Farmers, vets and stockmen fix two-piece plastic tags through the ears of pigs, sheep, goats and calves, often alone and with one hand on the animal. They need an ear tag applicator: hand pliers that carry the male tag on a pin and the female tag opposite. An animal often jerks away just as the tag closes. The tool must then already be free of the tag, though the hand is still squeezing, or the ear tears.

The tags are given. Discs are 28 to 30 mm across. The male stem is 5 to 6 mm thick, with a bore for the pin 22 mm deep and 2.5 mm wide, narrowing to 1.5 mm at its end. The female boss is 12 mm across, or up to 14.5 mm on electronic tags. The female tag must stay put at any angle, and the joined tag must leave freely.

The tool lives in mud, rain and disinfectant, and is used with gloves. It must lock shut for the pocket. A bent pin must be changeable in the field with one common hand tool. It sells at the upper end of its trade: clean release comes before cost, but cost still counts. The maker has a general metal shop with presses, machine tools, welding and painting, and regular suppliers of castings, forgings, mouldings, sintered parts, springs, heat treatment and hardware.

| Need | Target |
|---|---|
| Yearly volume | 20,000 |
| Force to join a tag | 400 N |
| Hand force for that, at the handle tips | at most 250 N |
| Open gap, bare pin to female tag's resting face | at least 17 mm |
| Pin tip past that face, under load, to lock the tag | at least 5 mm |
| Pin square to the female tag | within 5° |
| Pin frees itself against a side pull of | 20 N |
| Ear room behind the pin | at least 35 mm |
| Overall length; span over open handles | at most 300 mm; 140 mm |
| Mass | at most 400 g |
| Life | 8,000 tags |

The designer's answer:

### What the hand gives and the tag takes

The pin must cross at least 17 mm of open gap and go 5 mm further, so 22 mm is the least travel. I plan a gap of 19.7 mm and a stroke of 28.6 mm, because play, bending and friction will all take some of it.

Ear room sets the reach. A hub of 24 mm radius plus 44 mm of throat puts the pin's line 68 mm from the pivot. The handle tips are 167 mm out. At the end of the stroke the pin needs 400 N, its return spring 36 N, and the handle spring pushes with about 70 N at 37 mm. The hand force is (436 × 68 + 70 × 37) / 167 = 193 N.

### A pin that goes straight

The simplest tool has its pin fixed to the moving jaw. Over 22 mm of travel at 68 mm radius that pin turns about 19°, so it can't stay within 5° of square. It also leaves the tag only when the hand opens, which is the very fault to avoid.

So the pin slides. The frame carries the upper handle, the lower jaw and a cranked arm with a head over the jaw. A plunger runs in that head, square to the tag's seat, and the lever's upper jaw pushes it down. The price is a tube that stands 30.5 mm above the head.

The tagging force runs from the lever through the plunger's foot into the tag, and back through the lower jaw. The arm sees only the return spring, the pin's rebound and side forces, so it is an I-section 12 mm high and 12 mm wide, with a 3 mm web. At its bend, 82 mm behind the pin's line, the spring's pull gives a nominal stress of only about 36 × 82 / 261 = 11 MPa, but the rebound's shock has still to be worked out before release.

### Letting go while the hand still squeezes

A separate trigger, tripped by a stop, would let go sharply. It would also add a pivot, a spring and a pocket for dirt. The lever's own arc can do the job.

A hardened plate under the upper jaw has a slot with two teeth. They press on a cross bar on the plunger's collar. The pin moves on a line and the teeth on an arc, so the teeth creep outward over the bar. Their rear edges are 68.8 mm from the pivot and the bar's front edge is 67 mm out. They part when the edges are still acos(67/68.8) = 13° above the outermost point of their arc, which is 26.9° into the lever's 29.5° swing and about 28.6 mm down the stroke.

The weakness is the shallow angle: 0.1 mm of shift across the pin moves the trip by 0.1 / tan 13.3° = 0.4 mm. So the plate is located by two pins, its trip edges are ground from the pin holes, and the guides have 0.03 mm of nominal play.

### Throwing the pin back

With 24 N behind it at the trip, a dry pin would free itself from a side pull of only about 16 N. For 20 N it needs 24 × 20 / 16 = 30 N, however early the trip comes. Wire of 0.75 mm, in a 6.9 mm bore, would then carry about 1,075 MPa.

So the return spring is 7.3 mm across, of 0.9 mm wire, in a 7.6 mm bore, at about 1.07 N/mm. It is fitted 5.3 mm short of its free length, so it holds the pin up with 5.7 N and throws it back with 36 N. It is solid at about 32 mm, beyond the trip. Its stress is 8 × 36 × 6.4 / (π × 0.9³), about 805 MPa, or 970 MPa with the coil's curvature, which is still high for stainless wire, so it is preset.

A bronze bush at the bottom and a bronze piston at the top keep the plunger straight. They are still 23.6 mm apart at the trip. The spring releases about 0.6 J. Air leaving through a 0.6 mm vent takes part of it, and a rubber pad 2 mm thick the rest. A stripper under the plate holds the male tag down while the pin leaves.

### Getting the latch back under the teeth

After the trip the collar is above the teeth. As the handles open, the teeth lift it about 3 mm along the plunger against a light spring, slip off its rear edge, and it drops back beneath them. If the pin has stuck in a tag, 30° bevels on teeth and bar let the collar ride over, so the handles still open.

### Two castings that hold tenths

Frame and lever are pressure die castings in A380 aluminium, painted. Steel of the same shape would weigh nearly three times as much and break the 400 g limit. Pressed shells would spread pivot, head and seat over several joined pieces, just where the trip needs tenths. Glass-filled nylon is about a seventh as stiff, and bending moves the trip.

At 20,000 a year dies are worthwhile. They ask for a parting in the middle plane, 1.5° of draft outside, more in the cores, and even walls of about 3.5 mm. The handles are channels open toward each other. Their backs thicken to 5 mm at the hub, where bending is greatest. Pivot, head and plate holes are machined afterwards.

The cheeks lap on a 14 mm stainless sleeve. The sleeve is 0.25 mm longer than the stack of cheeks and PET shims, so the M10 screw can be tight while the lever stays free. The pivot carries about 436 + 193 − 70 = 559 N, or a mean of 4 MPa on the lever's 9.7 mm long bore.

### Holding one tag, releasing the pair

The lower jaw ends in an open fork, so boss and point hang free and the joined tag slides out forward. A TPU insert narrows the 15 mm fork to 12.4 mm for ordinary bosses, and pulls out for electronic ones. A sprung sheet clip presses the female tag down.

### Field use

The tag pin is hardened 420 steel on an M3 stud. A side pull of 20 N at its tip gives 20 × 19.5 / 1.53 = 254 MPa in the 2.5 mm shank. It unscrews with one 5.5 mm spanner, because flats on the plunger hold against the bush. A button in the lever's cheek hooks into the frame to keep the handles shut.

### Making the small pieces

Plate, stripper and clip come from progressive dies. Sleeve, holder, bush, piston and tag pin are turned. Plunger and button are cold headed. The collar, with its bar, sleeve and flats, is metal injection moulded. Screws, E-clips, rivet and spring pins are bought, and springs are coiled to order.

### Putting it together

The sleeve goes into the frame first, then the holder with its pad. The lever gets its lock, plate and stripper, then slides onto the sleeve between shims, under washer and screw. The handle spring is squeezed onto its pegs. Collar, latch spring, E-clip, bush, return spring and piston go onto the plunger. This group passes up through the fork, and the bush is pressed home with the bar square to the teeth. Tag pin, insert and clip follow. Each tool then joins a sample tag.

### Check against the brief

- **Hand force:** to be measured, greased and dry. It is about 193 N at the tips before friction, which has 57 N to spare. A hand centred 120 mm out needs about 270 N.
- **Open gap:** met, 19.7 mm.
- **Locking depth:** to be tested. It is 8.9 mm unloaded. I estimate a worst stroke of 25.8 mm under load, which leaves 6.1 mm, or 5.3 mm without the insert.
- **Squareness:** met; the guides' play allows well under 1°.
- **Self-release at 20 N:** to be tested, dry and greased. At the worst stroke of 25.8 mm the return spring pushes with 33 N, so I estimate 16 × 33 / 24 = 22 N with dry guides, and more with greased ones. A trip 2.7 mm earlier would leave 30 N, and so just 20 N dry. The 16 N behind these sums is itself an estimate.
- **Ear room:** missed. The hub is 44 mm behind the pin, but with the handles shut the rear plate screw almost meets the clip 24 mm behind it. An ear more than about 20 mm in is nipped. The plate must be fastened with no screw head below the jaw, and the clip must lie lower, until 35 mm is clear; the plate's hold and the clip's reach must then be tested.
- **Length and span:** met, 270 mm and 125 mm.
- **Mass:** met, about 365 g.
- **Life:** to be tested over 8,000 tags, watching the springs, the trip edges and the lever's throat.
- **Pocket lock:** in the model, but its hook is at most 0.4 mm deep, so it needs a trial against knocks.
- **Pin change:** one 5.5 mm spanner fits; whether the pressed bush holds its torque is to be tested.
- **Tag hold and exit:** to be tried at all angles, with plain and electronic tags.
- **Mud, rain, disinfectant, gloves:** to be tested. Mud can clog the vent, and aluminium can corrode against the stainless parts in its bores.
- **Volume:** the processes suit it. Cost: not costed; dies and pieces must be priced before release.

Three more weak spots remain. Dry teeth trip late, and a few tools may reach the stop first; they then let go only as the handles open, so the teeth must be greased. An ear can still tear, so the teeth must trip earlier, by an amount to be tested dry, and the tag pin must sit lower beneath the collar by the stroke lost, within the open gap's spare 2.7 mm. The lever's throat has little reserve for a two-handed squeeze on a jammed tag. If it snaps it can injure a hand, so it must be thickened and tested for that squeeze. And the plunger's wall beside the M3 thread is only 0.6 mm at the flats, though the tagging force bypasses the thread. It must be checked for the stud's tightening torque, and the flats set wider if it fails.

The model that follows doesn't yet have the full ear room, the earlier trip or the thicker throat. All three hold up its release, because without them an ear or a hand can be hurt.

design.py (build123d, millimetres) builds the pieces and their assembly, and ends with product, the parts list, where each made piece names the folder of its shop programs. Its other words: bodies: what moves as one, the first standing still; joins: how the copies of a body hold; joints: a tree, each at 0 in the pose drawn; after: joints that move first; stops: copies that meet at the end of a range; followers: pushed along until they touch; springs: their two ends; order: each copy with the way it comes from, and how far; show: about six seconds of the product at work; stands: false if it is held, hung or bolted down; yearly: how many are made in a year; spec: the ratings, loads, sizes and flows of such a product; tolerances: datums, sizes and fits that matter, by piece.

FILE: design.py
"""Ear tag applicator whose pin springs back by itself at the end of the stroke."""
from functools import cache
from math import cos, radians, sin, tan

from build123d import *


# The castings are drawn in side view about the pivot, with Z across the tool, and part at Z = 0.
HALF, WALL = 10, 3.5  # half the body's thickness, and its walls
DRAFT, CORE_DRAFT, EDGE, CORNER, FLOOR_R = 1.5, 4, 1, 1.5, 0.8
HUB_R, LAP_R, LAP_GAP, THROAT_R = 24, 24.6, 0.3, 5
MIDLINE, SWING = -8.5, 29.5  # the handles mirror each other about the midline
OPEN_STOP, SHUT_STOP = 270 + MIDLINE, 180 + MIDLINE + SWING / 2
CORE_FROM, CORE_TO, RIB, RIBS, LOCK_BOSS = 10.5, 21, 3, 6, 7.6  # ribbed pockets inside the cheeks
LOBE_AT, LOBE_R, FRAME_LOBES, LEVER_LOBE = 9, 14.5, (121, 301), 48  # they reach further under handle and jaw
ROOT_CORE, JAW_CORE, CORE_D = (-21.8, -20.8), (21, 21.5), 6.5  # cored from the far face
MARK_D, WEB_MARK_D, MARK_DEPTH = 8, 2.5, 0.3  # ejector lands

# Rows of a handle: x, back, inner edge, half width, radius of the back.
GRIP = [(-40, -26.5, -9.5, HALF, EDGE), (-55, -26.5, -10.5, 10, 2), (-70, -26.6, -12, 10, 3), (-85, -26.8, -13.6, 9.8, 4),
        (-100, -27.2, -15.2, 9.5, 4.5), (-115, -28, -17.2, 9.2, 4.5), (-130, -30, -20.8, 8.9, 4.5), (-142, -33, -25, 8.6, 4),
        (-152, -36.7, -30, 8, 3.5), (-158, -39, -34, 6.5, 2.5), (-161.5, -39.7, -36.5, 4.5, 1.5), (-163, -39.3, -38, 2, 0.5)]
ROOT_X, BACK, INNER = GRIP[0][:3]
STOP_R, STOP_FOOT, ROOT_R = 28, -29.5, 6  # each handle blends into its shut stop, where it is bent hardest
CHANNEL_W, CHANNEL_FROM, CHANNEL_TO, CHANNEL_DEEP, SLIDE_DRAFT = 11, 28.5, 142, 27, 3  # the handles are open toward each other
ROOT_WALL, TAPER_L = 5, 45  # their backs thicken toward the hub
SPRING_AT = 32.5
PEG_D, PEG_H, RIB_R = 6, 5, 1.2  # pegs of the handle spring, on ribs that blend into floor and walls

# Frame. In the pin's own directions, u runs out along the lower jaw and s runs up the pin.
LEAN, PIN_U = 20, 68
HEAD_W, HEAD_S, HEAD_H, HEAD_HALF = 14, 57.5, 26, 9
ARM_BEND, ARM_R, ARM_H, ARM_SLOPE, ARM_ROOT, ARM_L, ARM_HALF, FLANGE = (7, 29), 11, 12, 3, 163, 78, 6, 3
SEAT_S, JAW_U, JAW_TOP, JAW_SLOPE = -3.5, 75.5, -17.5, 10.5
SEAT_W, SEAT_DRAFT = 15, 2  # the jaw's end is a fork, so that a tag's boss, cap and point hang free and leave forward
JAW_POCKET = (20, 57, 12, -10)  # under the lower jaw: from u, to u, width, s of its roof
BOSS_X, BOSS_D, BOSS_H, LUG_R, LUG_HALF, SCALLOP_D = 30, 12.5, 2.8, 3, 6.5, 11
FRAME_MARK, WEB_MARKS = (35, -25), [(-3.7, 33), (26, 41), (74, 43.5)]

# Lever.
JAW_HEEL, JAW_RISE, JAW_L, JAW_TIP, LEVER_MARKS = 27.2, 3, 68, 86, [(-26, -16), (16.5, 16)]
SCOOP_AT, SCOOP_D, SCOOP_DEPTH, SCOOP_TILT, SCOOP_WAY = (26, -7.5), 24, 1.2, 9, 145
BED_DEPTH, FORK_FROM = 1, 59  # under the upper jaw
LEVER_POCKETS = [(31.2, 0, 7.4, 12), (40.5, 6, 4.6, 4.4), (40.5, -6, 4.6, 4.4), (47.5, 0, 4.6, 17)]  # along, across, length, width
SWELL_HALF, SWELL_FROM, SWELL_TO, SWELL_R = 14, 28, 50, 30  # the upper jaw is wider where its prongs carry the load

# Drive plate and stripper: x runs along the fork from the pivot, z up from the middle of the sheet.
PLATE_TILT, PLATE_OFF, PLATE_T, PLATE_R = 3, 27.8, 1.5, 3.5
PLATE_KNEE, PLATE_BEND, PLATE_ROOT, PLATE_TIP, PLATE_HALF = 60, 23, 26, 86, 11.5
WINDOW_W, WINDOW_BACK, WINDOW_R, TOOTH_GAP, TOOTH_R = 15.2, 4, 3, 8, 0.6  # slot with a tooth on each side
TRIP_AT, RESET_AT = 63.3, 74  # the teeth's ends; the first lets go after 28.6 of stroke (27.7 under full load)
BEVEL, LAND = 30, 0.3  # behind the trip edges, so that the collar rides over the teeth if the pin stays down
STRIP_T, STRIP_R, STRIP_BEND, STRIP_L = 0.8, 2, 36, 13
SCREWS, SCREW_D, SCREW_L, SCREW_HOLE = (8.5, 21.5), 3, 8, 3.4  # measured back from the knee
DOWELS, DOWEL_D, DOWEL_L, DOWEL_WALL = [(-SCREWS[0], y) for y in (-7, 7)], 2.5, 6, 0.5  # ISO 8752 spring pins locate the plate

# Plunger parts, by their place along s.
TUBE_D, TUBE_TOP, TUBE_EDGE, TUBE_FLANGE, COLLAR_S, COLLAR_D, COLLAR_H, SLEEVE_D = 9.2, 114, 0.8, 11, 42, 11, 2.2, 7
TUBE_SEAT, KNURL_L, TUBE_BORE, TUBE_END, BUSH_D, BUSH_L = 9.5, 10, 7.6, 0.8, 8.6, 3  # inside the head and holder
PLAY, PRESS, STROKE = 0.03, 0.04, 29
VENT_D, PAD_D, PAD_HOLE, PAD_T = 0.6, TUBE_BORE + 0.3, 4, 2  # air over the piston brakes the rebound, and the pad takes the rest
PISTON_H, PISTON_L, SPIGOT_D = 1.5, 5, 3.5
ROD_D, ROD_AF = 5, 4.2  # two flats key the collar to the plunger, and the plunger to its bush
BUSH_PRESS, BUSH_LEAD, BUSH_PILOT = 0.05, 0.3, 4.1  # the bush's seat holds the spanner's torque on the tag pin
BUSH_BORE = (ROD_D + 0.02, ROD_AF + 0.02)  # as made: it closes to the plunger's running fit as the bush is pressed in
SEAR_AT, SEAR_W, SEAR_HALF, SEAR_LOW, SEAR_TOP, SEAR_CROWN = -2.5, 3, 6.6, 0.5, 2.5, 8  # the collar's cross bar, on which the teeth bear
SLEEVE_H, GUIDE_D, GUIDE_H, COLLAR_LIFT = 4.2, 6.3, 7.2, 4
ECLIP_D, ECLIP_OUT, ECLIP_T, GROOVE_PLAY = 4, 9, 0.7, 0.05  # DIN 6799 4, the latch spring's seat
PIN_L, PIN_D, TIP_D, TIP_L, NUT_D, NUT_AF, NUT_H, CONE_D, CONE_H, SOLE_H = 23.5, 2.5, 1.5, 3.5, 6.5, 5.5, 1.5, 4.5, 2.5, 1.5
STUD_D, STUD_PITCH, STUD_L, STUD_PLAIN, STUD_HOLE, MOUTH_D, MOUTH_L = 3, 0.5, 5.5, 1, 6.5, 3.4, 1.4  # M3, plain next to the shoulder
BUSH_S, PAD_S, ECLIP_S = HEAD_S - BUSH_L, TUBE_TOP - TUBE_END - PAD_T, COLLAR_S + GUIDE_H + COLLAR_LIFT
INSERT_T, INSERT_HALF, INSERT_NOSE = 0.8, 9.3, 3
INSERT_DEPTH, INSERT_SLOT, INSERT_FLARE, INSERT_PLAY = 7, 12.4, 9, 0.1  # for a female tag's boss of 12
STEM_D, STEM_L, STEM_DROP, STEM_PRESS = 3, 5, 3.5, 0.2  # holds the insert in the back of the fork

# Tag clip: x runs along its back from the rivet, z up from the middle of the sheet.
CLIP_AT, CLIP_TILT, CLIP_T, CLIP_R, EAR_DROP, EAR_R, RIVET_D, EAR_HOLE = (43, -18.7), 36, 1, 1.5, 7.3, 3, 2, 2.2
TAIL_KNEE, TAIL_BEND, TAIL_L, NOSE_KNEE, NOSE_BEND, NOSE_L = 6, 26, 12, 28.5, 30, 3.5
CLIP_HALF, FORK_HALF, FORK_FLARE, FORK_W, FORK_AT = 5.5, 9, (7, 14), 9, 20  # widths
TAB_AT, TAB_W, TAB_L, CLIP_PEG_D, CLIP_PEG_H, CLIP_SWING = 9, 2.5, 2.5, 3.4, 1.5, 10  # seats of its spring

# Pivot and carrying lock.
PIVOT_SCREW, PIVOT_SCREW_L, WASHER_D, WASHER_T, WASHER_HOLE = 10, 16, 28.5, 2.5, 10.5
PIVOT_D, FLANGE_D, FLANGE_T, SHIM_D, SHIM_BORE, SHIM_T, END_PLAY = 14, 20, 1.5, 21, 14.3, 0.5, 0.15
LOCK_R, LOCK_ANGLE, BUTTON_D, BUTTON_H, BUTTON_RIM = 20, 232, 9.5, 3.5, 1
LOCK_D, LOCK_STEM, LOCK_L, LOCK_PUSH, LOCK_GUIDE, LOCK_WELL, LOCK_WELL_D, LOCK_HOLE = 4.1, 4, 12.4, 2.5, 2.4, 3.5, 6, 4.6
LOCK_KNOB, LOCK_NECK, LOCK_LIP, LOCK_ROOM = 1, 1.2, 1.2, 5.5  # a neck on the stem hooks behind a lip in the frame
LOCK_CLIP_D, LOCK_CLIP_OUT, LOCK_CLIP_T = 3.2, 7, 0.6  # DIN 6799 3.2
WASHER_Z, LOCK_SEAT = HALF + SHIM_T + END_PLAY, HALF - LOCK_WELL - LOCK_GUIDE
LOCK_GROOVES = [(LOCK_SEAT - HALF - LOCK_PUSH - LOCK_CLIP_T - GROOVE_PLAY, LOCK_CLIP_T + GROOVE_PLAY), (LOCK_KNOB - LOCK_L, LOCK_NECK)]

# Coil springs: outside, wire, active coils, fitted length, free length. Each is drawn as a tube
SPRINGS = {"Handle spring": (11, 1.3, 11, 44, 54),
           "Clip spring": (5, 0.5, 3, 6, 8),
           "Return spring": (7.3, 0.9, 20.5, PAD_S - PISTON_H - HEAD_S, 57.5),  # ends ground
           "Latch spring": (7.2, 0.4, 2.5, ECLIP_S - COLLAR_S - SLEEVE_H, 11),
           "Lock spring": (5.4, 0.5, 3, LOCK_WELL + LOCK_PUSH, 8.6)}
FITTED = {name: row[3] for name, row in SPRINGS.items()}

# Places in the side view.
UPRIGHT, OVER = Rot(-90, 0, 0), Rot(180, 0, 0)
MID = Rot(0, 0, MIDLINE)
FLIP = MID * OVER * MID.inverse()  # turns the lower handle into the upper one
DRAW = Rot(0, 0, JAW_RISE) * UPRIGHT  # the lever's slides draw along its z; flipped, that is the way of the pin
PIN = Rot(0, 0, -LEAN) * Pos(PIN_U, 0) * UPRIGHT
PLATE = Rot(0, 0, -PLATE_TILT) * Pos(0, PLATE_OFF) * UPRIGHT
FOOT = Pos(PLATE_KNEE, 0, 0) * Rot(0, -PLATE_BEND, 0)  # the screwed end of the plate
STRIP = PLATE * FOOT * Pos(0, 0, -(PLATE_T + STRIP_T) / 2)
SEAT = PIN * Pos(0, 0, SEAT_S)
STEM = Pos(-SEAT_W / 2, 0, -STEM_DROP) * Rot(0, 90, 0)
CLIP = Pos(CLIP_AT) * Rot(0, 0, -CLIP_TILT) * Pos(0, EAR_DROP) * UPRIGHT
TAIL = Pos(-TAIL_KNEE, 0, 0) * Rot(0, -TAIL_BEND, 0)
CLIP_SEAT = CLIP * TAIL * Pos(-TAB_AT, 0, -CLIP_T / 2 - FITTED["Clip spring"])
HANDLE_SEAT = MID * Pos(-SPRING_AT, -FITTED["Handle spring"] / 2) * UPRIGHT
LOCK = Rot(0, 0, LOCK_ANGLE) * Pos(LOCK_R, 0)
LOCK_SHUT = Rot(0, 0, -SWING) * LOCK
ON_BASE = (Align.CENTER, Align.CENTER, Align.MIN)


def polar(r, angle):
    return Vector(r * cos(radians(angle)), r * sin(radians(angle)))


def at(place, *point):
    return (place * Pos(*point)).position


def meet(p, p_angle, q, q_angle):
    """Where two lines of the side view cross."""
    a, b = polar(1, p_angle), polar(1, q_angle)
    return p + a * ((q - p).cross(b).Z / a.cross(b).Z)


def disc(d):
    return Face(Wire.make_circle(d / 2))


def oblong(length, width, radius):
    with BuildSketch() as sketch:
        RectangleRounded(length, width, radius)
    return sketch.face()


def flatted(d, across):
    """A circle with two flats along x."""
    with BuildSketch() as sketch:
        Circle(d / 2)
        Rectangle(2 * d, across, mode=Mode.INTERSECT)
    return sketch.face()


def horseshoe(width, length, flare):
    """Round behind the origin, and widening toward the front."""
    r = width / 2
    start = polar(r, 90 + flare)
    end = meet(start, flare, Vector(length, 0), 90)
    with BuildSketch() as sketch:
        with BuildLine():
            ThreePointArc(start, (-r, 0), (start.X, -start.Y))
            Polyline((start.X, -start.Y), (end.X, -end.Y), end, start)
        make_face()
    return sketch.face()


def drafted(outline, height, angle, radius):
    """An outline drawn up with draft, and rounded at its top."""
    with BuildPart() as part:
        extrude(outline, height, dir=(0, 0, 1))
        draft(part.faces().sort_by(Axis.Z)[1:-1], Plane.XY, angle)
        if radius:
            fillet(part.faces().sort_by(Axis.Z)[-1].edges(), radius)
    return part.part


def slab(outline, half, edge=EDGE):
    """An outline cast both ways from the parting plane."""
    with BuildPart() as part:
        add(drafted(outline, half, DRAFT, edge))
        mirror(about=Plane.XY)
    return part.part


def swollen_slab(outline):
    """A slab that thickens toward the fork."""
    with BuildPart() as part:
        add(drafted(outline, SWELL_HALF + 1, DRAFT, 0))
        with BuildSketch(Plane.XZ):
            with BuildLine():
                side = FilletPolyline((2 * ROOT_X, HALF), (SWELL_FROM, HALF), (SWELL_TO, SWELL_HALF), (2 * JAW_TIP, SWELL_HALF), radius=SWELL_R)
                Polyline(side @ 1, (2 * JAW_TIP, 2 * HALF), (2 * ROOT_X, 2 * HALF), side @ 0)
            make_face()
        extrude(amount=2 * HUB_R, both=True, mode=Mode.SUBTRACT)
        walls = part.faces().filter_by(lambda f: abs(f.normal_at().Z) < 0.1)
        fillet(walls.edges().filter_by(lambda e: e.center().Z >= HALF - EDGE), EDGE)
        mirror(about=Plane.XY)
    return part.part


def sunk(place, outline, depth, angle=CORE_DRAFT, floor=0):
    """A pocket that goes down from a place."""
    return place * drafted(outline, depth, angle, floor).mirror(Plane.XY)


def core(floor, length, width, radius, reach):
    """A slide's core: a rounded rectangle at its floor, which widens over its reach."""
    grow = reach * tan(radians(SLIDE_DRAFT))
    return sunk(floor * Pos(0, 0, reach), oblong(length + 2 * grow, width + 2 * grow, radius + grow), reach, SLIDE_DRAFT, FLOOR_R)


def turned(profile):
    """A round piece from its (diameter, z) corners."""
    with BuildPart() as part:
        with BuildSketch(Plane.XZ):
            Polygon(*[(d / 2, z) for d, z in profile], align=None)
        revolve()
    return part.part


def drilled(d, depth):
    """A blind hole that goes down from the origin, with the drill's point."""
    return turned([(0, 1), (d, 1), (d, -depth), (0, -depth - 0.3 * d)])


def ring(outside, bore, height):
    with BuildPart() as part:
        Cylinder(outside / 2, height, align=ON_BASE)
        if bore:
            Hole(bore / 2)
    return part.part


def strip(points, thickness, radius, half):
    """Sheet bent along a middle line of (x, z) points."""
    with BuildPart() as part:
        with BuildSketch(Plane.XZ):
            with BuildLine():
                FilletPolyline(*[tuple(p)[:2] for p in points], radius=radius + thickness / 2)
            trace(line_width=thickness)
        extrude(amount=half, both=True)
    return part.part


def end_corners(part, end, thickness):
    """The short edges across the sheet at its first (0) or last (-1) end along x."""
    return part.edges().filter_by(lambda e: abs(e.length - thickness) < 1e-4).group_by(Axis.X)[end]


@cache
def grip():
    with BuildPart() as part:
        for x, back, inner, half, radius in GRIP:
            lean = half * tan(radians(DRAFT))
            with BuildSketch(Plane.YZ.offset(x)) as section:
                Polygon((back, 0), (back + lean, -half), (inner - lean, -half), (inner, 0), (inner - lean, half), (back + lean, half), align=None)
                fillet(section.vertices().group_by(Axis.X)[1], radius)
                fillet(section.vertices().filter_by(lambda v: abs(v.X - inner + lean) < 1e-6), min(radius, EDGE))
        loft()
    return part.part


@cache
def channel(reach=CHANNEL_DEEP):
    """The hollow of the lower handle, round its spring's rib and peg."""
    taper = (ROOT_WALL - WALL) / TAPER_L
    with BuildPart() as part:
        add(core(DRAW * Pos(-(CHANNEL_FROM + CHANNEL_TO) / 2, 0, -CHANNEL_DEEP), CHANNEL_TO - CHANNEL_FROM, CHANNEL_W, 3, reach))
        with BuildSketch(Plane.XY.offset(-HALF)):
            with BuildLine():
                floor = Spline((-HUB_R, BACK + ROOT_WALL), *[(x, back + max(WALL, ROOT_WALL - taper * (ROOT_X - x))) for x, back, *_ in GRIP[:9]])
                Polyline(floor @ 1, ((floor @ 1).X, -90), (-HUB_R, -90), floor @ 0)
            make_face()
        extrude(amount=2 * HALF, mode=Mode.SUBTRACT)
        add(sunk(HANDLE_SEAT * Pos(0, 0, -10) * OVER, Face.make_rect(7.5, 3 * HALF), 10, 15), mode=Mode.SUBTRACT)
        add(Pos(HANDLE_SEAT.position) * DRAW * turned([(0, -10), (PEG_D + 1.6, -10), (PEG_D, PEG_H), (0, PEG_H)]), mode=Mode.SUBTRACT)
        rib = part.edges().filter_by(lambda e: e.center().X > ROOT_X and BACK + ROOT_WALL + 1 < e.center().Y < HANDLE_SEAT.position.Y - 1)
        fillet(part.faces().filter_by(GeomType.EXTRUSION).edges() + rib, RIB_R)
    return part.part


def handled(jaw, swollen=False):
    """The lower handle, the hub and a jaw with the given corners, as one solid casting."""
    foot = (STOP_FOOT, INNER)
    root = [polar(STOP_R, SHUT_STOP), foot, (ROOT_X - 5, INNER), (ROOT_X - 5, BACK), (BACK / tan(radians(OPEN_STOP)), BACK)]
    with BuildSketch() as outline:
        add(disc(2 * HUB_R), rotation=LOCK_ANGLE)
        for corners in (root, jaw):
            with BuildLine():
                FilletPolyline((0, 0), *corners, radius=[ROOT_R if p is foot else CORNER for p in ((0, 0), *corners)], close=True)
            make_face()
        joints = outline.vertices().filter_by(lambda v: abs(Vector(v).length - HUB_R) < 1e-4).sort_by(Axis.X)
        fillet(joints[:-1], 0.5)
        fillet(outline.vertices().sort_by_distance(joints[-1])[0], THROAT_R)
    with BuildPart() as part:
        add(swollen_slab(outline.face()) if swollen else slab(outline.face(), HALF))
        split(bisect_by=Plane.YZ.offset(ROOT_X))
        add(grip())
    return part.part


def lap(lock_angle, lobes):
    """What lies free above a cheek: the room for the other cheek, and the pockets in this one."""
    face = Rot(0, 0, lock_angle) * Pos(0, 0, -LAP_GAP)
    with BuildSketch() as pockets:
        Circle(CORE_TO)
        with Locations(*[polar(LOBE_AT, angle - lock_angle) for angle in lobes]):
            Circle(LOBE_R)
        Circle(CORE_FROM, mode=Mode.SUBTRACT)
        with PolarLocations(CORE_TO, RIBS):
            Rectangle(2 * CORE_TO, RIB, mode=Mode.SUBTRACT)
        with Locations((LOCK_R, 0)):
            Circle(LOCK_BOSS / 2, mode=Mode.SUBTRACT)
        fillet(pockets.vertices(), CORNER)
    with BuildPart() as part:
        add(sunk(Pos(0, 0, HALF + 1 - LAP_GAP), disc(2 * LAP_R + 0.8), HALF + 1, 2, 0.5))
        add([sunk(face, pocket, HALF - LAP_GAP - WALL, floor=FLOOR_R) for pocket in pockets.faces()])
    return part.part


def frame_lap():
    return lap(LOCK_ANGLE - SWING, FRAME_LOBES)


def lever_lap():
    """With a shallow pocket through which the lock's E-clip is pushed on."""
    with BuildPart() as part:
        add(OVER * lap(-LOCK_ANGLE, [-LEVER_LOBE]))
        add(sunk(LOCK * Pos(-3, 0, LAP_GAP) * OVER, oblong(13.8, 9.5, 3.5), LOCK_SEAT - LAP_GAP))
    return part.part


def far_core(where):
    return sunk(Pos(where) * Pos(0, 0, -HALF) * OVER, disc(CORE_D), 2 * HALF - WALL, 2.5, CORNER)


def arm_band(width):
    """A band along the cranked middle line of the arm."""
    def edge(r):
        start = Vector(ARM_BEND) + polar(r, ARM_ROOT) + polar(5, ARM_ROOT + 90)
        end = Vector(ARM_BEND) + polar(r, 90 + ARM_SLOPE) + polar(ARM_L, ARM_SLOPE)
        return [start, meet(start, ARM_ROOT - 90, end, ARM_SLOPE), end]

    inner, outer = edge(ARM_R - width / 2), edge(ARM_R + width / 2)
    with BuildSketch() as band:
        Polygon(*inner, *outer[::-1], align=None)
        fillet(band.vertices().sort_by_distance(inner[1])[0], ARM_R - width / 2)
        fillet(band.vertices().sort_by_distance(outer[1])[0], ARM_R + width / 2)
    return band.face()


def arm_foot():
    """The blends where the arm's sides run into the back of the handle."""
    middle = at(FLIP, Vector(ARM_BEND) + polar(ARM_R, ARM_ROOT)).X
    with BuildPart() as part:
        with BuildSketch(Plane.YZ.offset(middle)):
            with Locations((BACK + 0.2, 0)):
                Rectangle(2 * EDGE, 2 * (ARM_HALF + EDGE) - 0.1)
                with Locations((-EDGE, ARM_HALF + EDGE - 0.05), (-EDGE, 0.05 - ARM_HALF - EDGE)):
                    Circle(EDGE, mode=Mode.SUBTRACT)
        extrude(amount=ARM_H / 2 - EDGE, both=True)
    return FLIP * part.part


def tag_seat(length=SEAT_W):
    """The slot through the end of the lower jaw."""
    with BuildPart() as part:
        extrude(horseshoe(SEAT_W, length, SEAT_DRAFT), SEAT_W + 1, dir=(0, 0, -1))
    return SEAT * Pos(0, 0, 1) * part.part


def jaw_pocket(reach=20):
    """The hollow under the lower jaw; its roof follows the jaw's top and the hub."""
    start, end, width, roof = JAW_POCKET
    with BuildPart() as part:
        add(core(PIN * Pos((start + end) / 2 - PIN_U, 0, roof) * OVER, end - start, width, 3, reach))
        Cylinder(LAP_R + WALL, 4 * HALF, mode=Mode.SUBTRACT)
        split(bisect_by=Plane.ZX.offset(JAW_TOP - WALL), keep=Keep.BOTTOM)
    return part.part

def plate_knee(z):
    """Where the two flats of the drive plate's bed meet, at a height above the middle of its sheet."""
    return meet(at(PLATE, 0, 0, z), -PLATE_TILT, at(PLATE * FOOT, 0, 0, z), PLATE_BEND - PLATE_TILT)

def plate_seat(reach=25):
    """The flat bed of the drive plate, the fork's slot and the pockets under the upper jaw."""
    bed, down, top = PLATE_T / 2, JAW_RISE - 90, JAW_HEEL * sin(radians(OPEN_STOP - 180 - JAW_RISE))
    heel, toe = at(PLATE * FOOT, -PLATE_ROOT - 0.8, 0, bed), at(PLATE, PLATE_TIP, 0, bed)
    with BuildPart() as part:
        with BuildSketch():
            Polygon(heel, heel + polar(reach, down - SLIDE_DRAFT), toe + polar(reach + 5, down), toe, plate_knee(bed), align=None)
        extrude(amount=SWELL_HALF + 1, both=True)
        add(core(DRAW * Pos(FORK_FROM + 14, 0, top + 1) * OVER, 28, WINDOW_W, WINDOW_R, 15))
        for x, y, length, width in LEVER_POCKETS:
            add(core(DRAW * Pos(x, y, top - WALL) * OVER, length, width, CORNER, reach))
    return part.part


@cache
def frame_casting():
    heel, front = polar(JAW_HEEL, OPEN_STOP), at(PIN, JAW_U - PIN_U, 0, SEAT_S)
    jaw = [heel, meet(heel, -JAW_SLOPE, front, 90 - LEAN), front, meet(front, -LEAN, Vector(0, JAW_TOP), 0), Vector(10, JAW_TOP)]
    body, rise = FLIP * handled([at(FLIP, p) for p in jaw]), BOSS_D / 2 * tan(radians(2))
    with BuildPart() as part:
        add(body)
        add(slab(arm_band(ARM_H), ARM_HALF, 0.8))
        add(arm_foot())
        groove = sunk(Pos(0, 0, HALF), arm_band(ARM_H - 2 * FLANGE + 1.2), HALF - FLANGE / 2, floor=FLOOR_R) - body
        add([groove, groove.mirror(Plane.XY)], mode=Mode.SUBTRACT)
        add(PIN * Pos(0, 0, HEAD_S + HEAD_H / 2) * Rot(90, 0, 0) * slab(oblong(HEAD_W, HEAD_H, 2), HEAD_HALF, 1.5))
        add(Pos(BOSS_X, JAW_TOP + BOSS_H) * UPRIGHT * turned([(0, rise), (0, -6), (BOSS_D, -6), (BOSS_D, -0.8), (BOSS_D - 1.6, 0)]))
        add(CLIP_SEAT * turned([(0, -3), (6, -3), (6, 0), (CLIP_PEG_D, 0), (CLIP_PEG_D - 0.4, CLIP_PEG_H), (0, CLIP_PEG_H)]))
        add(Pos(CLIP_AT) * slab(disc(2 * LUG_R), LUG_HALF, 0.3))
        for side in (0, 180):
            add(sunk(Pos(CLIP_AT) * Rot(side, 0, 0) * Pos(0, 0, HALF), disc(SCALLOP_D), HALF - LUG_HALF), mode=Mode.SUBTRACT)
        add([frame_lap(), FLIP * channel(), jaw_pocket(), tag_seat(), far_core(at(FLIP, *ROOT_CORE))], mode=Mode.SUBTRACT)
        add(sunk(Pos(*FRAME_MARK, HALF), disc(MARK_D), MARK_DEPTH, 30), mode=Mode.SUBTRACT)
        add([sunk(Pos(*p, FLANGE / 2), disc(WEB_MARK_D), MARK_DEPTH, 30) for p in WEB_MARKS], mode=Mode.SUBTRACT)
    return part.part


def make_frame():
    with BuildPart() as part:
        add(frame_casting())
        Hole(PIVOT_D / 2)
        with Locations(CLIP_AT):
            Hole(RIVET_D / 2)
        with Locations(LOCK_SHUT):
            Hole(LOCK_HOLE / 2)
        with Locations(PIN * Pos(0, 0, HEAD_S + HEAD_H / 2)):
            Hole(TUBE_SEAT / 2, HEAD_H)
        add([SEAT * STEM * drilled(STEM_D, STEM_L + 0.5), LOCK_SHUT * Pos(0, 0, -HALF) * OVER * drilled(LOCK_ROOM, HALF - LAP_GAP - LOCK_LIP)], mode=Mode.SUBTRACT)
    return part.part


@cache
def lever_casting():
    bed = PLATE_T / 2 - BED_DEPTH
    knee, heel = plate_knee(bed), polar(JAW_HEEL, OPEN_STOP - 180)
    jaw = [knee - polar(48, PLATE_BEND - PLATE_TILT), knee, at(PLATE, JAW_TIP, 0, bed), heel + polar(JAW_L, JAW_RISE), heel]
    scoop = Pos(*SCOOP_AT, HALF) * Rot(0, 0, SCOOP_WAY) * Pos(SCOOP_D / 2, 0, -SCOOP_DEPTH) * Rot(0, SCOOP_TILT, 0) * Pos(-SCOOP_D / 2, 0, 0)
    with BuildPart() as part:
        add(handled(jaw, swollen=True))
        add([lever_lap(), channel(), plate_seat(), far_core(ROOT_CORE), far_core(JAW_CORE)], mode=Mode.SUBTRACT)
        add(scoop * turned([(0, 0), (SCOOP_D - 2, 0), (SCOOP_D + 4, 3), (0, 3)]), mode=Mode.SUBTRACT)
        add([sunk(Pos(*p, HALF), disc(MARK_D), MARK_DEPTH, 30) for p in LEVER_MARKS], mode=Mode.SUBTRACT)
    return part.part


def make_lever():
    with BuildPart() as part:
        add(lever_casting())
        Hole(PIVOT_D / 2)
        with Locations(LOCK * Pos(0, 0, HALF)):
            CounterBoreHole(LOCK_D / 2, LOCK_WELL_D / 2, LOCK_WELL, HALF)
        with Locations(*[PLATE * FOOT * Pos(-x, 0, 0) for x in SCREWS]):
            Hole(SCREW_D / 2, 15)
        add([PLATE * FOOT * Pos(*p, PLATE_T / 2) * OVER * drilled(DOWEL_D, DOWEL_L - PLATE_T + 0.3) for p in DOWELS], mode=Mode.SUBTRACT)
    return part.part


def make_drive_plate():
    """The teeth in its slot push the collar down, slip off it at full stroke, and lift past it as the handles open."""
    with BuildPart() as part:
        add(strip([Vector(PLATE_KNEE, 0) - polar(PLATE_ROOT, PLATE_BEND), (PLATE_KNEE, 0), (PLATE_TIP, 0)], PLATE_T, PLATE_R, PLATE_HALF))
        with BuildSketch(Plane(FOOT)):
            with Locations(*[(-x, 0) for x in SCREWS]):
                Circle(SCREW_HOLE / 2)
            with Locations(*DOWELS):
                Circle(DOWEL_D / 2)
            RectangleRounded(2 * WINDOW_BACK, WINDOW_W, WINDOW_R)
            split(bisect_by=Plane.YZ.offset(1), keep=Keep.BOTTOM)
        with BuildSketch() as slot:
            for start, end, width in ((PLATE_KNEE - 1, TRIP_AT, WINDOW_W), (TRIP_AT, RESET_AT, TOOTH_GAP), (RESET_AT, PLATE_TIP + 1, WINDOW_W)):
                with Locations(((start + end) / 2, 0)):
                    Rectangle(end - start, width)
            fillet(slot.vertices().filter_by(lambda v: abs(v.Y) > TOOTH_GAP / 2 + 1 and PLATE_KNEE < v.X < PLATE_TIP), TOOTH_R)
        extrude(amount=3, both=True, mode=Mode.SUBTRACT)
        with BuildSketch(Plane.XZ):
            edge = Vector(TRIP_AT, LAND - PLATE_T / 2)
            Polygon(edge, edge + polar(2, 90 - BEVEL), edge + polar(2, 120), edge + polar(1, 180), align=None)
        extrude(amount=WINDOW_W / 2 - TOOTH_R, both=True, mode=Mode.SUBTRACT)
        fillet(end_corners(part, 0, PLATE_T) + end_corners(part, -1, PLATE_T), CORNER)
    return part.part


def make_stripper():
    """Holds the male tag down while the pin leaves it."""
    with BuildPart() as part:
        add(strip([(-PLATE_ROOT, 0), (0, 0), polar(STRIP_L, -STRIP_BEND)], STRIP_T, STRIP_R, PLATE_HALF))
        with BuildSketch():
            with Locations(*[(-x, 0) for x in SCREWS]):
                Circle(SCREW_HOLE / 2)
            with Locations((STRIP_L - WINDOW_BACK, 0)):
                RectangleRounded(2 * STRIP_L, WINDOW_W, WINDOW_R)
        extrude(amount=STRIP_L, both=True, mode=Mode.SUBTRACT)
        fillet(end_corners(part, 0, STRIP_T) + end_corners(part, -1, STRIP_T), CORNER)
    return part.part


def make_clip():
    ear = CLIP_HALF + CLIP_R + CLIP_T / 2
    line = [Vector(-TAIL_KNEE, 0) - polar(TAIL_L, TAIL_BEND), (-TAIL_KNEE, 0), (NOSE_KNEE, 0), Vector(NOSE_KNEE, 0) + polar(NOSE_L, NOSE_BEND)]
    with BuildPart() as part:
        add(strip(line, CLIP_T, CLIP_R, FORK_HALF))
        with BuildSketch():
            Polygon((-30, CLIP_HALF), (FORK_FLARE[0], CLIP_HALF), (FORK_FLARE[1], FORK_HALF), (-30, FORK_HALF), align=None)
            mirror(about=Plane.XZ)
            SlotCenterPoint((NOSE_KNEE + NOSE_L, 0), (FORK_AT, 0), FORK_W)
        extrude(amount=TAIL_L, both=True, mode=Mode.SUBTRACT)
        fillet(end_corners(part, 0, CLIP_T) + end_corners(part, -1, CLIP_T), CORNER)
        add(Rot(0, 0, 90) * strip([(-ear, -EAR_DROP), (-ear, 0), (ear, 0), (ear, -EAR_DROP)], CLIP_T, CLIP_R, EAR_R))
        with Locations(*[Pos(0, y, -EAR_DROP) * UPRIGHT for y in (-ear, ear)]):
            Cylinder(EAR_R, CLIP_T)
            Hole(EAR_HOLE / 2, CLIP_T)
        with Locations(TAIL * Pos(-TAB_AT, 0, 0)):  # a lanced tab stands in the spring
            Box(TAB_L, TAB_W, 2 * CLIP_T, align=(Align.MIN, Align.CENTER, Align.CENTER), mode=Mode.SUBTRACT)
            Box(CLIP_T, TAB_W, TAB_L, align=(Align.CENTER, Align.CENTER, Align.MAX))
    return part.part


def insert_hollow():
    return Pos(0, 0, -INSERT_DEPTH - 1) * drafted(horseshoe(INSERT_SLOT, SEAT_W, INSERT_FLARE), INSERT_DEPTH + INSERT_T + 2, -0.5, 0)


def make_seat_insert():
    """Lines the fork and centres a plain female tag, which lies on its wings. It is pulled out for the larger cap of an electronic tag."""
    stem = STEM_D + STEM_PRESS
    with BuildPart() as part:
        add(sunk(Pos(0, 0, INSERT_T), horseshoe(SEAT_W - INSERT_PLAY, INSERT_NOSE, SEAT_DRAFT), INSERT_DEPTH + INSERT_T, 0.5))
        with BuildSketch():
            with Locations((INSERT_NOSE, 0)):
                RectangleRounded(INSERT_NOSE + SEAT_W / 2 - 1, 2 * INSERT_HALF, CORNER, align=(Align.MAX, Align.CENTER))
        extrude(amount=INSERT_T)
        add(STEM * turned([(0, 1), (stem, 1), (stem, 1 - STEM_L), (stem - 0.8, -STEM_L), (0, -STEM_L)]))
        add(insert_hollow(), mode=Mode.SUBTRACT)
    return part.part


def make_sleeve():
    """Its seat is knurled, to bear the torque of the pivot screw."""
    seat, journal, top = PIVOT_D + PRESS, PIVOT_D - PLAY, HALF + WASHER_Z
    return turned([(PIVOT_SCREW, -FLANGE_T), (FLANGE_D - 1, -FLANGE_T), (FLANGE_D, 0.5 - FLANGE_T), (FLANGE_D, 0), (seat, 0),
                   (seat, HALF - 1), (journal, HALF - 0.5), (journal, top - 0.3), (journal - 0.6, top), (PIVOT_SCREW, top)])


def make_washer():
    return ring(WASHER_D, WASHER_HOLE, WASHER_T)


def make_shim():
    return ring(SHIM_D, SHIM_BORE, SHIM_T)


def make_pad():
    return ring(PAD_D, PAD_HOLE, PAD_T)


def make_holder():
    """Pressed into the head from below, up to its flange. The knurled band lies below the piston's run."""
    length, head, band, lead, seat = TUBE_TOP - BUSH_S, BUSH_L + HEAD_H, BUSH_L + KNURL_L, TUBE_SEAT - PLAY, TUBE_SEAT + PRESS
    with BuildPart() as part:
        add(turned([(BUSH_D + BUSH_LEAD, 0), (TUBE_FLANGE - 1, 0), (TUBE_FLANGE, 0.5), (TUBE_FLANGE, BUSH_L), (seat, BUSH_L), (seat, band), (lead, band + 0.5),
                    (lead, head - 1), (TUBE_D, head), (TUBE_D, length), (0, length), (0, length - TUBE_END), (TUBE_BORE, length - TUBE_END),
                    (TUBE_BORE, BUSH_L), (BUSH_D, BUSH_L), (BUSH_D, BUSH_LEAD)]))
        fillet(part.edges().filter_by(GeomType.CIRCLE).sort_by(Axis.Z)[-1], TUBE_EDGE)
        Hole(VENT_D / 2)
    return part.part


def make_bush():
    """Of hard-drawn bar, and pressed in dry: its flats and its seat keep the plunger from turning while the tag pin is changed."""
    with BuildPart() as part:
        add(ring(BUSH_D + BUSH_PRESS, 0, BUSH_L))
        with Locations(Pos(0, 0, BUSH_L), OVER):
            CounterSinkHole(BUSH_PILOT / 2, BUSH_BORE[0] / 2 + BUSH_LEAD, counter_sink_angle=90)
        extrude(flatted(*BUSH_BORE), BUSH_L, dir=(0, 0, 1), mode=Mode.SUBTRACT)
    return part.part


def make_piston():
    """z = 0 is its top."""
    rim = TUBE_BORE - PLAY
    return turned([(SPIGOT_D, 0), (rim, 0), (rim, -PISTON_H), (ROD_D, -PISTON_H), (ROD_D, -PISTON_L), (SPIGOT_D, -PISTON_L)])


def make_plunger():
    """The collar stands on its sole, and stays there when the tag pin is unscrewed."""
    top, groove, spigot, core, thread = PAD_S - COLLAR_S, ECLIP_S - COLLAR_S, SPIGOT_D + PLAY, STUD_D - STUD_PITCH, STUD_HOLE - SOLE_H
    with BuildPart() as part:
        extrude(flatted(ROD_D - PLAY, ROD_AF - PLAY), top - PISTON_L, dir=(0, 0, 1))
        add(Pos(0, 0, -SOLE_H) * ring(NUT_D, 0, SOLE_H))
        add(Pos(0, 0, top) * turned([(0, 0), (spigot - 0.3, 0), (spigot, -0.4), (spigot, -PISTON_L), (0, -PISTON_L)]))
        add(Pos(0, 0, groove) * ring(NUT_D, ECLIP_D, ECLIP_T + GROOVE_PLAY), mode=Mode.SUBTRACT)
        add(turned([(0, -SOLE_H), (STUD_D, -SOLE_H), (STUD_D, thread), (core, thread), (core, thread + 1), (0, thread + 1 + 0.3 * core)]), mode=Mode.SUBTRACT)
        add(Pos(0, 0, -SOLE_H) * OVER * drilled(MOUTH_D, MOUTH_L), mode=Mode.SUBTRACT)
    return part.part


def make_collar():
    """The teeth lie across its crowned bar in a line, close to the axis, and leave it over a straight edge. Its sleeve keeps it from cocking."""
    w = SEAR_W / 2
    edge, low = SEAR_TOP - w**2 / (2 * SEAR_CROWN), w - (COLLAR_H - SEAR_LOW) * tan(radians(BEVEL))
    with BuildPart() as part:
        Cylinder(COLLAR_D / 2, COLLAR_H, align=ON_BASE)
        fillet(part.edges().sort_by(Axis.Z)[0], EDGE)
        Box(2 * COLLAR_D, SLEEVE_D + 0.2, 2 * COLLAR_D, mode=Mode.INTERSECT)
        with BuildSketch(Plane.XZ.shift_origin((SEAR_AT, 0, 0))):
            with BuildLine():
                Polyline((-w, edge), (-w, COLLAR_H), (-low, SEAR_LOW), (low, SEAR_LOW), (w, COLLAR_H), (w, edge))
                ThreePointArc((w, edge), (0, SEAR_TOP), (-w, edge))
            make_face()
        extrude(amount=SEAR_HALF, both=True)
        add(turned([(0, 1), (SLEEVE_D, 1), (SLEEVE_D, SLEEVE_H), (GUIDE_D, SLEEVE_H), (GUIDE_D, GUIDE_H), (0, GUIDE_H)]))
        extrude(flatted(ROD_D + PLAY, ROD_AF + PLAY), GUIDE_H, dir=(0, 0, 1), mode=Mode.SUBTRACT)
    return part.part


def make_tag_pin():
    """z = 0 is its shoulder."""
    with BuildPart() as part:
        add(turned([(0, -PIN_L), (TIP_D - 0.6, -PIN_L), (TIP_D, 0.3 - PIN_L), (TIP_D, TIP_L - PIN_L), (PIN_D, TIP_L + 0.5 - PIN_L), (PIN_D, -NUT_H - CONE_H),
                    (CONE_D, -NUT_H), (NUT_D - 0.6, -NUT_H), (NUT_D, 0.3 - NUT_H), (NUT_D, 0), (STUD_D, 0), (STUD_D, STUD_L - 0.3), (STUD_D - 0.6, STUD_L), (0, STUD_L)]))
        Box(NUT_D + 1, NUT_AF, 2 * PIN_L + 1, mode=Mode.INTERSECT)  # spanner flats
    return part.part


def make_lock_button():
    """z = 0 is the underside of its head."""
    stem, tip = LOCK_STEM, -LOCK_L
    with BuildPart() as part:
        with BuildSketch(Plane.XZ):
            with BuildLine():
                Polyline((0, BUTTON_H), (0, tip), (stem / 2 - 0.3, tip), (stem / 2, tip + 0.3), (stem / 2, 0), (BUTTON_D / 2, 0), (BUTTON_D / 2, BUTTON_RIM))
                TangentArc((0, BUTTON_H), (BUTTON_D / 2, BUTTON_RIM), tangent=(1, 0))
            make_face()
        revolve()
        add([Pos(0, 0, z) * ring(BUTTON_D, LOCK_CLIP_D, width) for z, width in LOCK_GROOVES], mode=Mode.SUBTRACT)
    return part.part


def make_spring(name):
    outside, wire, _, fitted, _ = SPRINGS[name]
    return ring(outside, outside - 2 * wire, fitted)

def make_button_screw(d, length, head_d, head_h, key):
    """ISO 7380."""
    with BuildPart() as part:
        with BuildSketch(Plane.XZ):
            with BuildLine():
                Polyline((0.35 * d, head_h), (0, head_h), (0, -length), (d / 2, -length), (d / 2, 0), (head_d / 2, 0), (head_d / 2, 0.15 * head_h))
                RadiusArc((head_d / 2, 0.15 * head_h), (0.35 * d, head_h), -0.55 * head_d)
            make_face()
        revolve()
        with BuildSketch(Plane.XY.offset(head_h)):
            RegularPolygon(key / 2, 6, major_radius=False)
        extrude(amount=-0.6 * head_h, mode=Mode.SUBTRACT)
    return part.part


def make_e_clip(groove, outside, thickness):
    with BuildPart() as part:
        add(ring(outside, groove, thickness))
        with Locations((outside / 2, 0)):
            Box(outside, 0.85 * groove, 2, mode=Mode.SUBTRACT)
    return part.part


def make_spring_pin():
    with BuildPart() as part:
        add(ring(DOWEL_D + PRESS, DOWEL_D - 2 * DOWEL_WALL, DOWEL_L))
        Box(DOWEL_WALL, DOWEL_D, 3 * DOWEL_L, align=(Align.CENTER, Align.MIN, Align.CENTER), mode=Mode.SUBTRACT)
    return part.part


def make_rivet(grip_length):
    """Semi-tubular: its hollow end is rolled over lightly, and doesn't pinch the clip's ears."""
    with BuildPart() as part:
        with BuildSketch(Plane.XZ):
            with BuildLine():
                Polyline((0, 0.6 * RIVET_D), (0, -grip_length / 2), (RIVET_D / 2, -grip_length / 2), (RIVET_D / 2, 0), (0.875 * RIVET_D, 0))
                TangentArc((0, 0.6 * RIVET_D), (0.875 * RIVET_D, 0), tangent=(1, 0))
            make_face()
        revolve()
        mirror(about=Plane.XY.offset(-grip_length / 2))
        add(drilled(0.65 * RIVET_D, 0.3).moved(Pos(0, 0, 0.3)), mode=Mode.SUBTRACT)
    return part.part


RIVET_GRIP = 2 * (CLIP_HALF + CLIP_R + CLIP_T) + 0.4  # set long, so that the clip rocks freely
TOOL = Pos(0, 0, -min(row[1] for row in GRIP)) * Rot(90, 0, 0)


def point(place, *local):
    return list(at(TOOL * place, *local))


def way(place, *local):
    return list(at(TOOL * place, *local) - at(TOOL * place, 0, 0, 0))


def coil(name, place, start, end):
    return {"copy": name + "-1", "from": [start, point(place, 0, 0, 0)], "to": [end, point(place, 0, 0, FITTED[name])]}


if __name__ == "__main__":
    shim, plate_screw = make_shim(), make_button_screw(SCREW_D, SCREW_L, 5.7, 1.65, 2)
    assembly = Compound(children=[
        TOOL * make_frame(),  # Frame-1
        TOOL * make_lever(),  # Lever-1
        TOOL * Pos(0, 0, -HALF) * make_sleeve(),  # Pivot sleeve-1
        *[TOOL * Pos(0, 0, z) * shim for z in (-LAP_GAP, HALF)],  # Thrust shim
        TOOL * Pos(0, 0, WASHER_Z) * make_washer(),  # Pivot washer-1
        TOOL * Pos(0, 0, WASHER_Z + WASHER_T) * make_button_screw(PIVOT_SCREW, PIVOT_SCREW_L, 17.5, 5.5, 6),  # Pivot screw-1
        TOOL * HANDLE_SEAT * make_spring("Handle spring"),  # Handle spring-1
        *[TOOL * PLATE * FOOT * Pos(*p, -PLATE_T / 2) * make_spring_pin() for p in DOWELS],  # Plate pin
        TOOL * PLATE * make_drive_plate(),  # Drive plate-1
        TOOL * STRIP * make_stripper(),  # Stripper-1
        *[TOOL * STRIP * Pos(-x, 0, -STRIP_T / 2) * OVER * plate_screw for x in SCREWS],  # Plate screw
        TOOL * PIN * Pos(0, 0, BUSH_S) * make_holder(),  # Holder-1
        TOOL * PIN * Pos(0, 0, BUSH_S) * make_bush(),  # Guide bush-1
        TOOL * PIN * Pos(0, 0, PAD_S) * make_pad(),  # Rebound pad-1
        TOOL * PIN * Pos(0, 0, HEAD_S) * make_spring("Return spring"),  # Return spring-1
        TOOL * PIN * Pos(0, 0, COLLAR_S) * make_plunger(),  # Plunger-1
        TOOL * PIN * Pos(0, 0, PAD_S) * make_piston(),  # Piston-1
        TOOL * PIN * Pos(0, 0, ECLIP_S) * Rot(0, 0, 180) * make_e_clip(ECLIP_D, ECLIP_OUT, ECLIP_T),  # Plunger clip-1
        TOOL * PIN * Pos(0, 0, COLLAR_S + SLEEVE_H) * make_spring("Latch spring"),  # Latch spring-1
        TOOL * PIN * Pos(0, 0, COLLAR_S) * make_collar(),  # Latch collar-1
        TOOL * PIN * Pos(0, 0, COLLAR_S - SOLE_H) * make_tag_pin(),  # Tag pin-1
        TOOL * SEAT * make_seat_insert(),  # Seat insert-1
        TOOL * CLIP * make_clip(),  # Tag clip-1
        TOOL * Pos(*CLIP_AT, RIVET_GRIP / 2) * make_rivet(RIVET_GRIP),  # Clip rivet-1
        TOOL * CLIP_SEAT * make_spring("Clip spring"),  # Clip spring-1
        TOOL * LOCK * Pos(0, 0, HALF + LOCK_PUSH) * make_lock_button(),  # Lock button-1
        TOOL * LOCK * Pos(0, 0, HALF - LOCK_WELL) * make_spring("Lock spring"),  # Lock spring-1
        TOOL * LOCK * Pos(0, 0, LOCK_SEAT - LOCK_CLIP_T) * make_e_clip(LOCK_CLIP_D, LOCK_CLIP_OUT, LOCK_CLIP_T),  # Lock clip-1
    ])

GOLD, STEEL, ACROSS, UP = "#a08a38 paint", "stainless steel", [0, -1, 0], way(PIN, 0, 0, 1)
DOWN, FRONT, UNDER = way(PIN, 0, 0, -1), way(PIN, 1, 0, 0), way(STRIP, 0, 0, -1)
MADE = {"Frame": ("aluminium A380", GOLD), "Lever": ("aluminium A380", GOLD),
        "Pivot sleeve": ("stainless steel 303", STEEL), "Pivot washer": ("stainless steel 304", STEEL), "Thrust shim": ("PET", "black plastic"),
        "Drive plate": ("stainless steel 420", STEEL), "Stripper": ("stainless steel 420", STEEL), "Tag clip": ("stainless steel 420", STEEL),
        "Holder": ("stainless steel 303", "chrome"), "Plunger": ("stainless steel 420", STEEL), "Rebound pad": ("rubber NBR", "black rubber"),
        "Guide bush": ("phosphor bronze", "bronze"), "Piston": ("phosphor bronze", "bronze"),
        "Latch collar": ("stainless steel 420", STEEL), "Tag pin": ("stainless steel 420", STEEL), "Seat insert": ("TPU", "black plastic"),
        "Lock button": ("stainless steel 304", "chrome"), **{name: ("stainless steel 304", STEEL) for name in SPRINGS}}
THREADS = {name: [{"male": name == "Tag pin", "d": STUD_D, "pitch": STUD_PITCH, "from": [0, 0, start], "to": [0, 0, end]}]
           for name, start, end in (("Tag pin", STUD_PLAIN, STUD_L), ("Plunger", MOUTH_L - SOLE_H, STUD_HOLE - SOLE_H))}
product = {
    "name": "Ear tag applicator with a self-retracting pin",
    "yearly": 20000,
    "pieces": {**{name: {"folder": name.lower().replace(" ", "_"), "material": material, "finish": finish, "threads": THREADS.get(name, [])}
                  for name, (material, finish) in MADE.items()},
               "Pivot screw": {"bought": f"ISO7380 M{PIVOT_SCREW}x{PIVOT_SCREW_L}", "finish": STEEL},
               "Plate screw": {"bought": f"ISO7380 M{SCREW_D}x{SCREW_L}", "finish": STEEL},
               "Clip rivet": {"bought": f"RIVET {RIVET_D}x{RIVET_GRIP}", "finish": STEEL},
               "Plunger clip": {"bought": f"DIN6799 {ECLIP_D}", "finish": STEEL},
               "Lock clip": {"bought": f"DIN6799 {LOCK_CLIP_D}", "finish": STEEL},
               "Plate pin": {"bought": f"spring pin ISO 8752 {DOWEL_D} x {DOWEL_L}", "material": "stainless spring steel 301", "finish": STEEL, "grams": 0.15}},
    "bodies": {"frame": ["Frame-1"], "lever": ["Lever-1", "Plate pin-1", "Plate pin-2", "Drive plate-1", "Stripper-1", "Plate screw-1", "Plate screw-2", "Thrust shim-2"],
               "plunger": ["Plunger-1", "Piston-1", "Tag pin-1", "Plunger clip-1"], "collar": ["Latch collar-1"], "clip": ["Tag clip-1"], "lock": ["Lock button-1", "Lock clip-1"]},
    # Pivot screw and plate screws go in with thread locker; pivot, piston, plunger and teeth are greased.
    # The seats of sleeve and holder are knurled, but drawn plain
    "joins": [["Pivot sleeve-1", "Frame-1", "press"], ["Holder-1", "Frame-1", "press"], ["Guide bush-1", "Holder-1", "press"],
              ["Rebound pad-1", "Holder-1", "press"], ["Piston-1", "Plunger-1", "press"], ["Seat insert-1", "Frame-1", "press"],
              *[[f"Plate pin-{k}", piece, "press"] for k in (1, 2) for piece in ("Lever-1", "Drive plate-1")]],
    "joints": [{"name": "squeeze", "type": "hinge", "on": "frame", "moves": "lever", "at": point(Pos(), 0, 0, 0), "axis": [0, 1, 0], "range": [0, SWING]},
               {"name": "pin", "type": "slide", "on": "frame", "moves": "plunger", "at": point(PIN, 0, 0, HEAD_S), "axis": DOWN, "range": [0, STROKE]},  # the trip ends it, not a stop
               {"name": "latch", "type": "slide", "on": "plunger", "moves": "collar", "at": point(PIN, 0, 0, COLLAR_S), "axis": UP, "range": [0, COLLAR_LIFT]},
               {"name": "clip", "type": "hinge", "on": "frame", "moves": "clip", "at": point(Pos(CLIP_AT), 0, 0, 0), "axis": ACROSS, "range": [0, CLIP_SWING]},
               # Pushed in, the button keeps the handles shut: their spring hooks its neck behind the frame's lip until a squeeze frees it
               {"name": "lock", "type": "slide", "on": "lever", "moves": "lock", "at": point(LOCK, 0, 0, HALF), "axis": [0, 1, 0], "range": [0, LOCK_PUSH], "after": {"squeeze": SWING}}],
    "stops": [{"joint": "squeeze", "at": 0, "between": ["Lever-1", "Frame-1"]}, {"joint": "squeeze", "at": SWING, "between": ["Lever-1", "Frame-1"]},
              {"joint": "pin", "at": 0, "between": ["Piston-1", "Rebound pad-1"]},
              {"joint": "latch", "at": 0, "between": ["Latch collar-1", "Plunger-1"]}, {"joint": "latch", "at": COLLAR_LIFT, "between": ["Latch collar-1", "Plunger clip-1"]},
              {"joint": "clip", "at": 0, "between": ["Tag clip-1", "Frame-1"]}, {"joint": "clip", "at": CLIP_SWING, "between": ["Tag clip-1", "Frame-1"]},
              {"joint": "lock", "at": 0, "between": ["Lock clip-1", "Lever-1"]}, {"joint": "lock", "at": LOCK_PUSH, "between": ["Lock button-1", "Lever-1"]}],
    # This is the closing stroke. On opening, the pin stays up and the teeth lift the collar along "latch" until they slip off it
    "followers": [{"joint": "pin", "between": ["Latch collar-1", "Drive plate-1"], "toward": -1}],
    "springs": [coil("Handle spring", HANDLE_SEAT, "lever", "frame"), coil("Clip spring", CLIP_SEAT, "frame", "clip"),
                coil("Return spring", PIN * Pos(0, 0, HEAD_S), "frame", "plunger"),
                coil("Latch spring", PIN * Pos(0, 0, COLLAR_S + SLEEVE_H), "collar", "plunger"),
                coil("Lock spring", LOCK * Pos(0, 0, HALF - LOCK_WELL), "lever", "lock")],
    "order": [{"put": ["Frame-1"]},
              {"put": ["Pivot sleeve-1"], "from": [0, 1, 0], "travel": 25},
              {"group": "holder", "steps": [{"put": ["Holder-1"]}, {"put": ["Rebound pad-1"], "from": DOWN, "travel": 60}]},
              {"put": ["@holder"], "from": DOWN, "travel": 60},
              {"group": "lever", "steps": [{"put": ["Lever-1"]},
                                           {"put": ["Lock spring-1"], "from": ACROSS, "travel": 10},
                                           {"put": ["Lock button-1"], "from": ACROSS, "travel": 20},
                                           {"put": ["Lock clip-1"], "path": [way(LOCK, -5.5, 0, 0), [0, 20, 0]]},
                                           {"put": ["Plate pin-1", "Plate pin-2"], "from": UNDER, "travel": 15},
                                           {"put": ["Drive plate-1"], "from": UNDER, "travel": 15},
                                           {"put": ["Stripper-1"], "from": UNDER, "travel": 15},
                                           {"put": ["Plate screw-1", "Plate screw-2"], "from": UNDER, "travel": 15}]},
              {"put": ["Thrust shim-1"], "from": ACROSS, "travel": 15},
              {"put": ["@lever"], "from": ACROSS, "travel": 30},
              {"put": ["Thrust shim-2"], "from": ACROSS, "travel": 10},
              {"put": ["Pivot washer-1"], "from": ACROSS, "travel": 10},
              {"put": ["Pivot screw-1"], "from": ACROSS, "travel": 25},
              {"put": ["Handle spring-1"], "from": way(MID, -1, 0, 0), "travel": 140},  # squeezed short and let onto its pegs
              {"group": "plunger", "steps": [{"put": ["Plunger-1"]},
                                             {"put": ["Latch collar-1"], "from": UP, "travel": 75},
                                             {"put": ["Latch spring-1"], "from": UP, "travel": 70},
                                             {"put": ["Plunger clip-1"], "from": FRONT, "travel": 15},
                                             {"put": ["Guide bush-1"], "from": UP, "travel": 60},
                                             {"put": ["Return spring-1"], "from": UP, "travel": 60},
                                             {"put": ["Piston-1"], "from": UP, "travel": 10}]},
              {"put": ["@plunger"], "from": DOWN, "travel": 60},  # the bush is pressed home with the collar's bar held square to the teeth
              {"put": ["Tag pin-1"], "from": DOWN, "travel": 10},
              {"put": ["Seat insert-1"], "from": FRONT, "travel": 25},
              {"put": ["Clip spring-1"], "from": way(CLIP_SEAT, 0, 0, 1), "travel": 10},
              {"put": ["Tag clip-1"], "from": way(CLIP_SEAT, 0, 0, 1), "travel": 15},
              {"put": ["Clip rivet-1"], "from": [0, 1, 0], "travel": 25}],
    "show": [{"move": {"clip": CLIP_SWING}, "seconds": 0.7}, {"move": {"clip": 0}, "seconds": 0.5},
             {"move": {"squeeze": SWING - 3.5}, "seconds": 2.5}, {"move": {"squeeze": SWING}, "seconds": 1.2}, {"move": {"lock": LOCK_PUSH}, "seconds": 1}],
    "stands": False,
    "tolerances": {"Holder": {"features": [{"at": [BUSH_D / 2, 0, BUSH_L / 2], "size": "H7"}]},
                   "Guide bush": {"features": [{"at": [BUSH_BORE[0] / 2, 0, BUSH_L / 2], "size": "H8"}]},
                   "Latch collar": {"features": [{"at": [(ROD_D + PLAY) / 2, 0, GUIDE_H / 2], "size": "H9"}]}},
    "spec": {"size": [270, 33, 125], "grams": 365, "loads": [{"joint": "squeeze", "newtons": 250}],
             "work": [{"drive": "squeeze", "by": "hand", "out": "pin", "travel": 27.5, "newtons": 400}]},
}
